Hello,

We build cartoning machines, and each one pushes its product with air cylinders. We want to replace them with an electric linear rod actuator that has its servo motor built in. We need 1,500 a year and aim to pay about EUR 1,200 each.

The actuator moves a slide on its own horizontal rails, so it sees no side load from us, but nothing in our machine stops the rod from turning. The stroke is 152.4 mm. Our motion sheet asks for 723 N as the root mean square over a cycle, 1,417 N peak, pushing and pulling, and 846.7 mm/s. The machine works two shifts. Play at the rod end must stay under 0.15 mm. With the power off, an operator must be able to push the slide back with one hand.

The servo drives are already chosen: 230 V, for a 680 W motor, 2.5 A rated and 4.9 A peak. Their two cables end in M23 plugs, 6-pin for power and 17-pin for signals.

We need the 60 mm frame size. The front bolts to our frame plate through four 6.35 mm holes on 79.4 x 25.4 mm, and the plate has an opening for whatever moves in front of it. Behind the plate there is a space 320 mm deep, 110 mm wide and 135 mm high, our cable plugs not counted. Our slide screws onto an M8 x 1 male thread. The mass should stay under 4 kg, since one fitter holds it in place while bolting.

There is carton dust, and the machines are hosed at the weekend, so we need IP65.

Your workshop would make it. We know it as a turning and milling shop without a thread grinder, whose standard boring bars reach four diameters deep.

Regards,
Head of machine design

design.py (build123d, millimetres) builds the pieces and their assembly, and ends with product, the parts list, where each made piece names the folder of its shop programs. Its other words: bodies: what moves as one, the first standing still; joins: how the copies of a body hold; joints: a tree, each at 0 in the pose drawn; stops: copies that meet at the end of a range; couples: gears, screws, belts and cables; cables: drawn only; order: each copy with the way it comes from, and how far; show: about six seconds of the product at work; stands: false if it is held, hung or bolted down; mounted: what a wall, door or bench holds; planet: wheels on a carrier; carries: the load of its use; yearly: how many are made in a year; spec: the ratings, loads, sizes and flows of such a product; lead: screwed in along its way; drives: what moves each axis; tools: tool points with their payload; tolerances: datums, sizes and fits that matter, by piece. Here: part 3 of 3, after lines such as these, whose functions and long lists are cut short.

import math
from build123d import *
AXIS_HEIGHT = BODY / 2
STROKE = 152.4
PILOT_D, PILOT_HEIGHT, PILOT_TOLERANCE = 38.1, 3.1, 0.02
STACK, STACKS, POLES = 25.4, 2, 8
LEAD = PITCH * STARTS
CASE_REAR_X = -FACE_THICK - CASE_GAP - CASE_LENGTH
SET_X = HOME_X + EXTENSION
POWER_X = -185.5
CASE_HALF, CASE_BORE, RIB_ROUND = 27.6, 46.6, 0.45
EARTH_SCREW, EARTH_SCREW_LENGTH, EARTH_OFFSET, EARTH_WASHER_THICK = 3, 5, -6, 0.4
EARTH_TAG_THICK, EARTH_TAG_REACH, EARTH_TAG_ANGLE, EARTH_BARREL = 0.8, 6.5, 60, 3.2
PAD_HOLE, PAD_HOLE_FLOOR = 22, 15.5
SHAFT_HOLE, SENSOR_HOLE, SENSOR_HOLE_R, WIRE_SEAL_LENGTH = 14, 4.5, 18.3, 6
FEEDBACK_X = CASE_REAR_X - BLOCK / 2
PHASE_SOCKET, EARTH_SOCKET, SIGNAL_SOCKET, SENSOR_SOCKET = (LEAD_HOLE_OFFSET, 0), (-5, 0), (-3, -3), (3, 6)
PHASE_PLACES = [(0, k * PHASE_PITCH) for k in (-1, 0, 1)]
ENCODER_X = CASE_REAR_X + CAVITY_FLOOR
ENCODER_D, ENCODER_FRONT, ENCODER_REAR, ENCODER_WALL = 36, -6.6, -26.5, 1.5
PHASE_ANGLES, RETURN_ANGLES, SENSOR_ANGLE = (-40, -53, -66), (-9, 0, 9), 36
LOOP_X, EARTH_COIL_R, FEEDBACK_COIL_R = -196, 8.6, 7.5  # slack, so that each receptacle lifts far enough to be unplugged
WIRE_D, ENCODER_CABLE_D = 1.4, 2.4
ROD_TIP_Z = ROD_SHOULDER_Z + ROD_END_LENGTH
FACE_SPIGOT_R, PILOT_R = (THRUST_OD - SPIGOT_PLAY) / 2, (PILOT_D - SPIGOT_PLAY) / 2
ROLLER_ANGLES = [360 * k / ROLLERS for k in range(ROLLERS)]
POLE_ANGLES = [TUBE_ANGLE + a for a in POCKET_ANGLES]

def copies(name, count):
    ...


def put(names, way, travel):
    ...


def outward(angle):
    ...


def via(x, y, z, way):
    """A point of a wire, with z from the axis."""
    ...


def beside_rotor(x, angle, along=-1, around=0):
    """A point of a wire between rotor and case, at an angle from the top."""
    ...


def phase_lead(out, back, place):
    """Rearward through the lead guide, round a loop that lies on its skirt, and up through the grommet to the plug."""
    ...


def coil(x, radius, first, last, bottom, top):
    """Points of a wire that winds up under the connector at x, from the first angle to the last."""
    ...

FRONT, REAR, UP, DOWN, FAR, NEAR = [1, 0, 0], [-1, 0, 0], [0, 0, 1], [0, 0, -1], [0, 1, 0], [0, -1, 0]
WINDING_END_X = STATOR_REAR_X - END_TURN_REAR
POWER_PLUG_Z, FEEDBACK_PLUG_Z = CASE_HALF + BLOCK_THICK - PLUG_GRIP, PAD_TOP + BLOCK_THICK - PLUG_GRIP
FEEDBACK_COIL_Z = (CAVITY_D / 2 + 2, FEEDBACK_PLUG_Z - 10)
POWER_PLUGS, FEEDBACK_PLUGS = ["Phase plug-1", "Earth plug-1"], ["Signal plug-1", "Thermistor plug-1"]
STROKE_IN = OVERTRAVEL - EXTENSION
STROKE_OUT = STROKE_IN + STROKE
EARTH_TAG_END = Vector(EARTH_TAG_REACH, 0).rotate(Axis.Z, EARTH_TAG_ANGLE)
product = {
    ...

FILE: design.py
    # Supply: both rails come from the separate servo drive, which has the fuses and the current limit; the stop button acts on its safe torque-off input.
    # No brake, so a hanging load sinks without power. No fan: the stator's heat leaves through the ribbed case.
    #   230 V three-phase, 2.5 A rated, 4.9 A peak: power connector (28 A) -> phase plug (7 A) -> three 0.5 mm2 PTFE leads -> winding U, V, W
    #   protective earth: power connector -> earth plug -> green wire -> earth tag under its own screw in the case
    #     -> bare spigot seats and threads -> faceplate, rear housing, flange, tie rods, blocks, connector shells and cover
    #   5 V, 0.15 A: feedback connector -> signal plug -> screened cable (supply, return, A, B, Z, U, V, W) -> encoder
    #   winding thermistor: two cores in one round FEP jacket, which its grommet seals -> thermistor plug -> feedback connector -> the drive's temperature input
    "cables": [
        *[{"d": WIRE_D, "finish": f"{colour} plastic", "through": phase_lead(out, back, place)}
          for colour, out, back, place in zip(("red", "white", "blue"), PHASE_ANGLES, RETURN_ANGLES, PHASE_PLACES)],
        {"d": WIRE_D, "finish": "green plastic",
         "through": [via(POWER_X + EARTH_OFFSET + EARTH_TAG_END.X, EARTH_TAG_END.Y, CASE_HALF + EARTH_TAG_THICK + WIRE_D / 2, list(EARTH_TAG_END)),
                     *coil(POWER_X, EARTH_COIL_R, 60, -90, CASE_HALF + 2, CASE_HALF + 4), via(POWER_X + EARTH_SOCKET[0], EARTH_SOCKET[1], POWER_PLUG_Z, [0.4, 0.4, 1])]},
        {"d": WIRE_D, "finish": "yellow plastic",
         "through": [beside_rotor(WINDING_END_X, SENSOR_ANGLE), beside_rotor(LOOP_X, SENSOR_ANGLE), beside_rotor(LOOP_X - 11, SENSOR_ANGLE / 2, -1, -1),
                     via(CASE_REAR_X + 2, 0, SENSOR_HOLE_R, REAR), via(FEEDBACK_X + PAD_HOLE / 2, 0, SENSOR_HOLE_R, REAR),
                     *coil(FEEDBACK_X, FEEDBACK_COIL_R, 105, 360, *FEEDBACK_COIL_Z), via(FEEDBACK_X + SENSOR_SOCKET[0], SENSOR_SOCKET[1], FEEDBACK_PLUG_Z, [-0.5, 0, 1])]},
        {"d": ENCODER_CABLE_D, "finish": "grey plastic",
         "through": [via(ENCODER_X + ENCODER_FRONT - 1.6, 0, ENCODER_D / 2, [0.3, -0.5, 1]),
                     *coil(FEEDBACK_X, FEEDBACK_COIL_R, 270, 525, *FEEDBACK_COIL_Z), via(FEEDBACK_X + SIGNAL_SOCKET[0], SIGNAL_SOCKET[1], FEEDBACK_PLUG_Z, [0.5, 0, 1])]},
    ],
    # The stub shaft, the end washer and the tie rods' stud ends are set with high-strength thread locker for 180 C;
    # the other screwed joints but the lock nut, the oil plugs and the earth screw with medium.
    # The grease is a synthetic extreme-pressure grease, NLGI 1 to 2, for -40 to 150 C. There is no oil fill, and the motor's room stays dry.
    "order": [
        {"put": ["Case-1"]},
        put(["Stator core-1", "Stator winding-1"], FRONT, 115),  # leads first, with their plugs crimped on; then an hour in the oven at 130 C, front end up
        put("Lead guide-1", REAR, 70),  # the leads are laid into its slots behind the case
        put("Lead grommet-1", UP, 15),  # closed round the leads, once their plug is out through the hole
        {"group": "stub", "steps": [{"put": ["Stub shaft-1"]}, put("Slip washer-1", FRONT, 30)]},
        {"group": "rotor", "steps": [
            {"put": ["Rotor tube-1"]},
            # each magnet draws itself into its pocket, on toughened epoxy for 180 C
            *[put(name, outward(POLE_ANGLES[k // STACKS]), 15) for k, name in enumerate(copies("Rotor magnet", POLES * STACKS))],
            put("@stub", REAR, 20),
            put(["Rear bearing inner-1", "Rear bearing outer-1"], REAR, 40),
            put(["Thrust bearing inner-1", "Thrust bearing outer-1"], FRONT, 45),
            put(["Thrust bearing inner-2", "Thrust bearing outer-2"], FRONT, 30),
            put("Lock nut-1", FRONT, 15)]},  # 25 N m closes the inner rings, which gives the pair its preload; 2 g of grease in each
        put("@rotor", FRONT, 250),  # between two guide mandrels, which keep the magnets off the stator's teeth

        {"group": "rear end", "steps": [
            {"put": ["Rear housing-1"]},
            put("Lip seal-1", FRONT, 35),
            put(["Creep O-ring-1", "Rear O-ring-1", "Wire grommet-1"], FRONT, 20),  # the grommet follows the thermistor's plug into its hole
            put("Oil plug-2", DOWN, 15)]},
        put("@rear end", REAR, 50),
        # The set is built upright on a keyed mandrel, in a nest with a magnetic vee for each roller. A tooth in each vee enters the roller's thread,
        # so a roller is turned until it sinks onto the nest's ledge, and is then in phase. With both rings on, the set is pushed from the mandrel onto the rod.
        {"group": "roller set", "steps": [
            {"put": ["Short screw-1"]},
            put("Timing gear-1", FRONT, 15),
            put("Timing gear-2", REAR, 15),
            *[put(f"Roller-{k}", outward(90 + a), 10) for k, a in enumerate(ROLLER_ANGLES, 1)],
            put("Carrier ring-1", FRONT, 10),
            put("Carrier ring-2", REAR, 10)]},
        {"group": "rod", "steps": [
            {"put": ["Output rod-1"]},
            put("Bumper-1", REAR, 60),
            put("Stop washer-1", REAR, 60),
            *[put(name, UP, 15) for name in copies("Key", 2)],
            put("@roller set", REAR, 60),
            put("End washer-1", REAR, 15),  # 11 N m: five times the peak pull
            put("Bumper-2", REAR, 10)]},
        {**put("@rod", FRONT, 9 * LEAD), "lead": LEAD, "at": [0, 0, AXIS_HEIGHT]},  # with 2 g of grease along the tube's thread and 1 g in every other gap between the rollers
        {"group": "bushing", "steps": [{"put": ["Rod bushing-1"]}, put("Rod seal-1", REAR, 12), put("Wiper seal-1", FRONT, 12)]},  # the groove between them is packed with grease
        {"group": "front end", "steps": [
            {"put": ["Faceplate-1"]},
            put(["Bushing O-ring-1", "Front O-ring-1"], REAR, 25),
            put("@bushing", FRONT, 25),
            put("Oil plug-1", FAR, 15)]},
        put("@front end", FRONT, 185),
        {"group": "flange", "steps": [{"put": ["Flange-1"]}, put("Guide bushing-1", REAR, 20), put("Guide liner-1", FRONT, 25)]},
        put("@flange", FRONT, 175),
        put(copies("Tie rod", 4), REAR, 295),  # driven by their slots until they seat
        put(copies("Tie washer", 4), REAR, 12),
        put(copies("Tie nut", 4), REAR, 12),  # 1.3 N m each: together four times the peak thrust
        {"group": "guide", "steps": [{"put": ["Clamp arm-1"]}, put("Guide rod-1", REAR, 15), put("Guide set screw-1", NEAR, 10)]},
        put("@guide", FRONT, 220),
        put("Clamp cap-1", UP, 15),
        put(copies("Clamp screw", 2), UP, 20),  # 1.8 N m, tightened with the rod right in, which centres the guide rod in its liner
        # Phasing: 2 A of direct current from U to V holds the rotor on a pole. The encoder goes on with its hub at the index, set screw up, and the hub
        # is locked to the round shaft. The body is then turned in its slots until track U switches, and screwed down.
        put(["Encoder body-1", "Encoder board-1", "Encoder hub-1"], REAR, 40),
        put("Set screw-1", UP, 45),  # through the pad's hole
        put(copies("Encoder screw", 2), REAR, 45),
        {"group": "cover", "steps": [{"put": ["Rear cover-1"]}, put("Rear O-ring-2", FRONT, 10)]},
        put("@cover", REAR, 15),
        put(copies("Cover screw", 4), REAR, 15),
        put("Earth tag-1", UP, 15),
        put("Toothed washer-1", UP, 15),
        put("Earth screw-1", UP, 15),
        put(copies("Block O-ring", 2), UP, 15),
        put(copies("Connector block", 2), UP, 20),
        put(copies("Block screw", 8), UP, 25),
        put(copies("Connector O-ring", 2), UP, 15),
        put("Phase plug-1", UP, 20),
        {"group": "power", "steps": [{"put": ["Power connector-1"]}, put("Earth plug-1", DOWN, 15)]},
        {"group": "feedback", "steps": [{"put": ["Feedback connector-1"]}, put(FEEDBACK_PLUGS, DOWN, 15)]},
        put("@power", UP, 20),
        put("@feedback", UP, 20),
        put(copies("Connector screw", 8), UP, 50),
        put("Label-1", UP, 15),
    ],
    "show": [
        {"move": {"stroke": STROKE_OUT}, "seconds": 0.9},
        {"move": {"stroke": STROKE_IN}, "seconds": 1.8},
        {"move": {"stroke": STROKE_IN + STROKE / 2}, "seconds": 1.2},
        {"move": {"stroke": STROKE_OUT}, "seconds": 1.2},
        {"move": {"stroke": 0}, "seconds": 0.9},
    ],
    "stands": False,
    "mounted": ["Flange-1"],  # the arm closes to 7 mm from the flange, so the machine that carries the actuator must guard it
    "tolerances": {"Faceplate": {"features": [{"at": [PILOT_R, 0, PILOT_HEIGHT / 2], "size": [-PILOT_TOLERANCE, PILOT_TOLERANCE]}]}},  # the front pilot
    "spec": {
        "grams": 3300,
        "volts": 230, "watts": 680, "ip": 65,
        "mates": [["Output rod-1", "M8x1"]],
        "loads": [{"on": "Output rod-1", "newtons": 1417, "way": REAR, "at": [SET_X + ROD_TIP_Z, 0, AXIS_HEIGHT]}],
    },
}
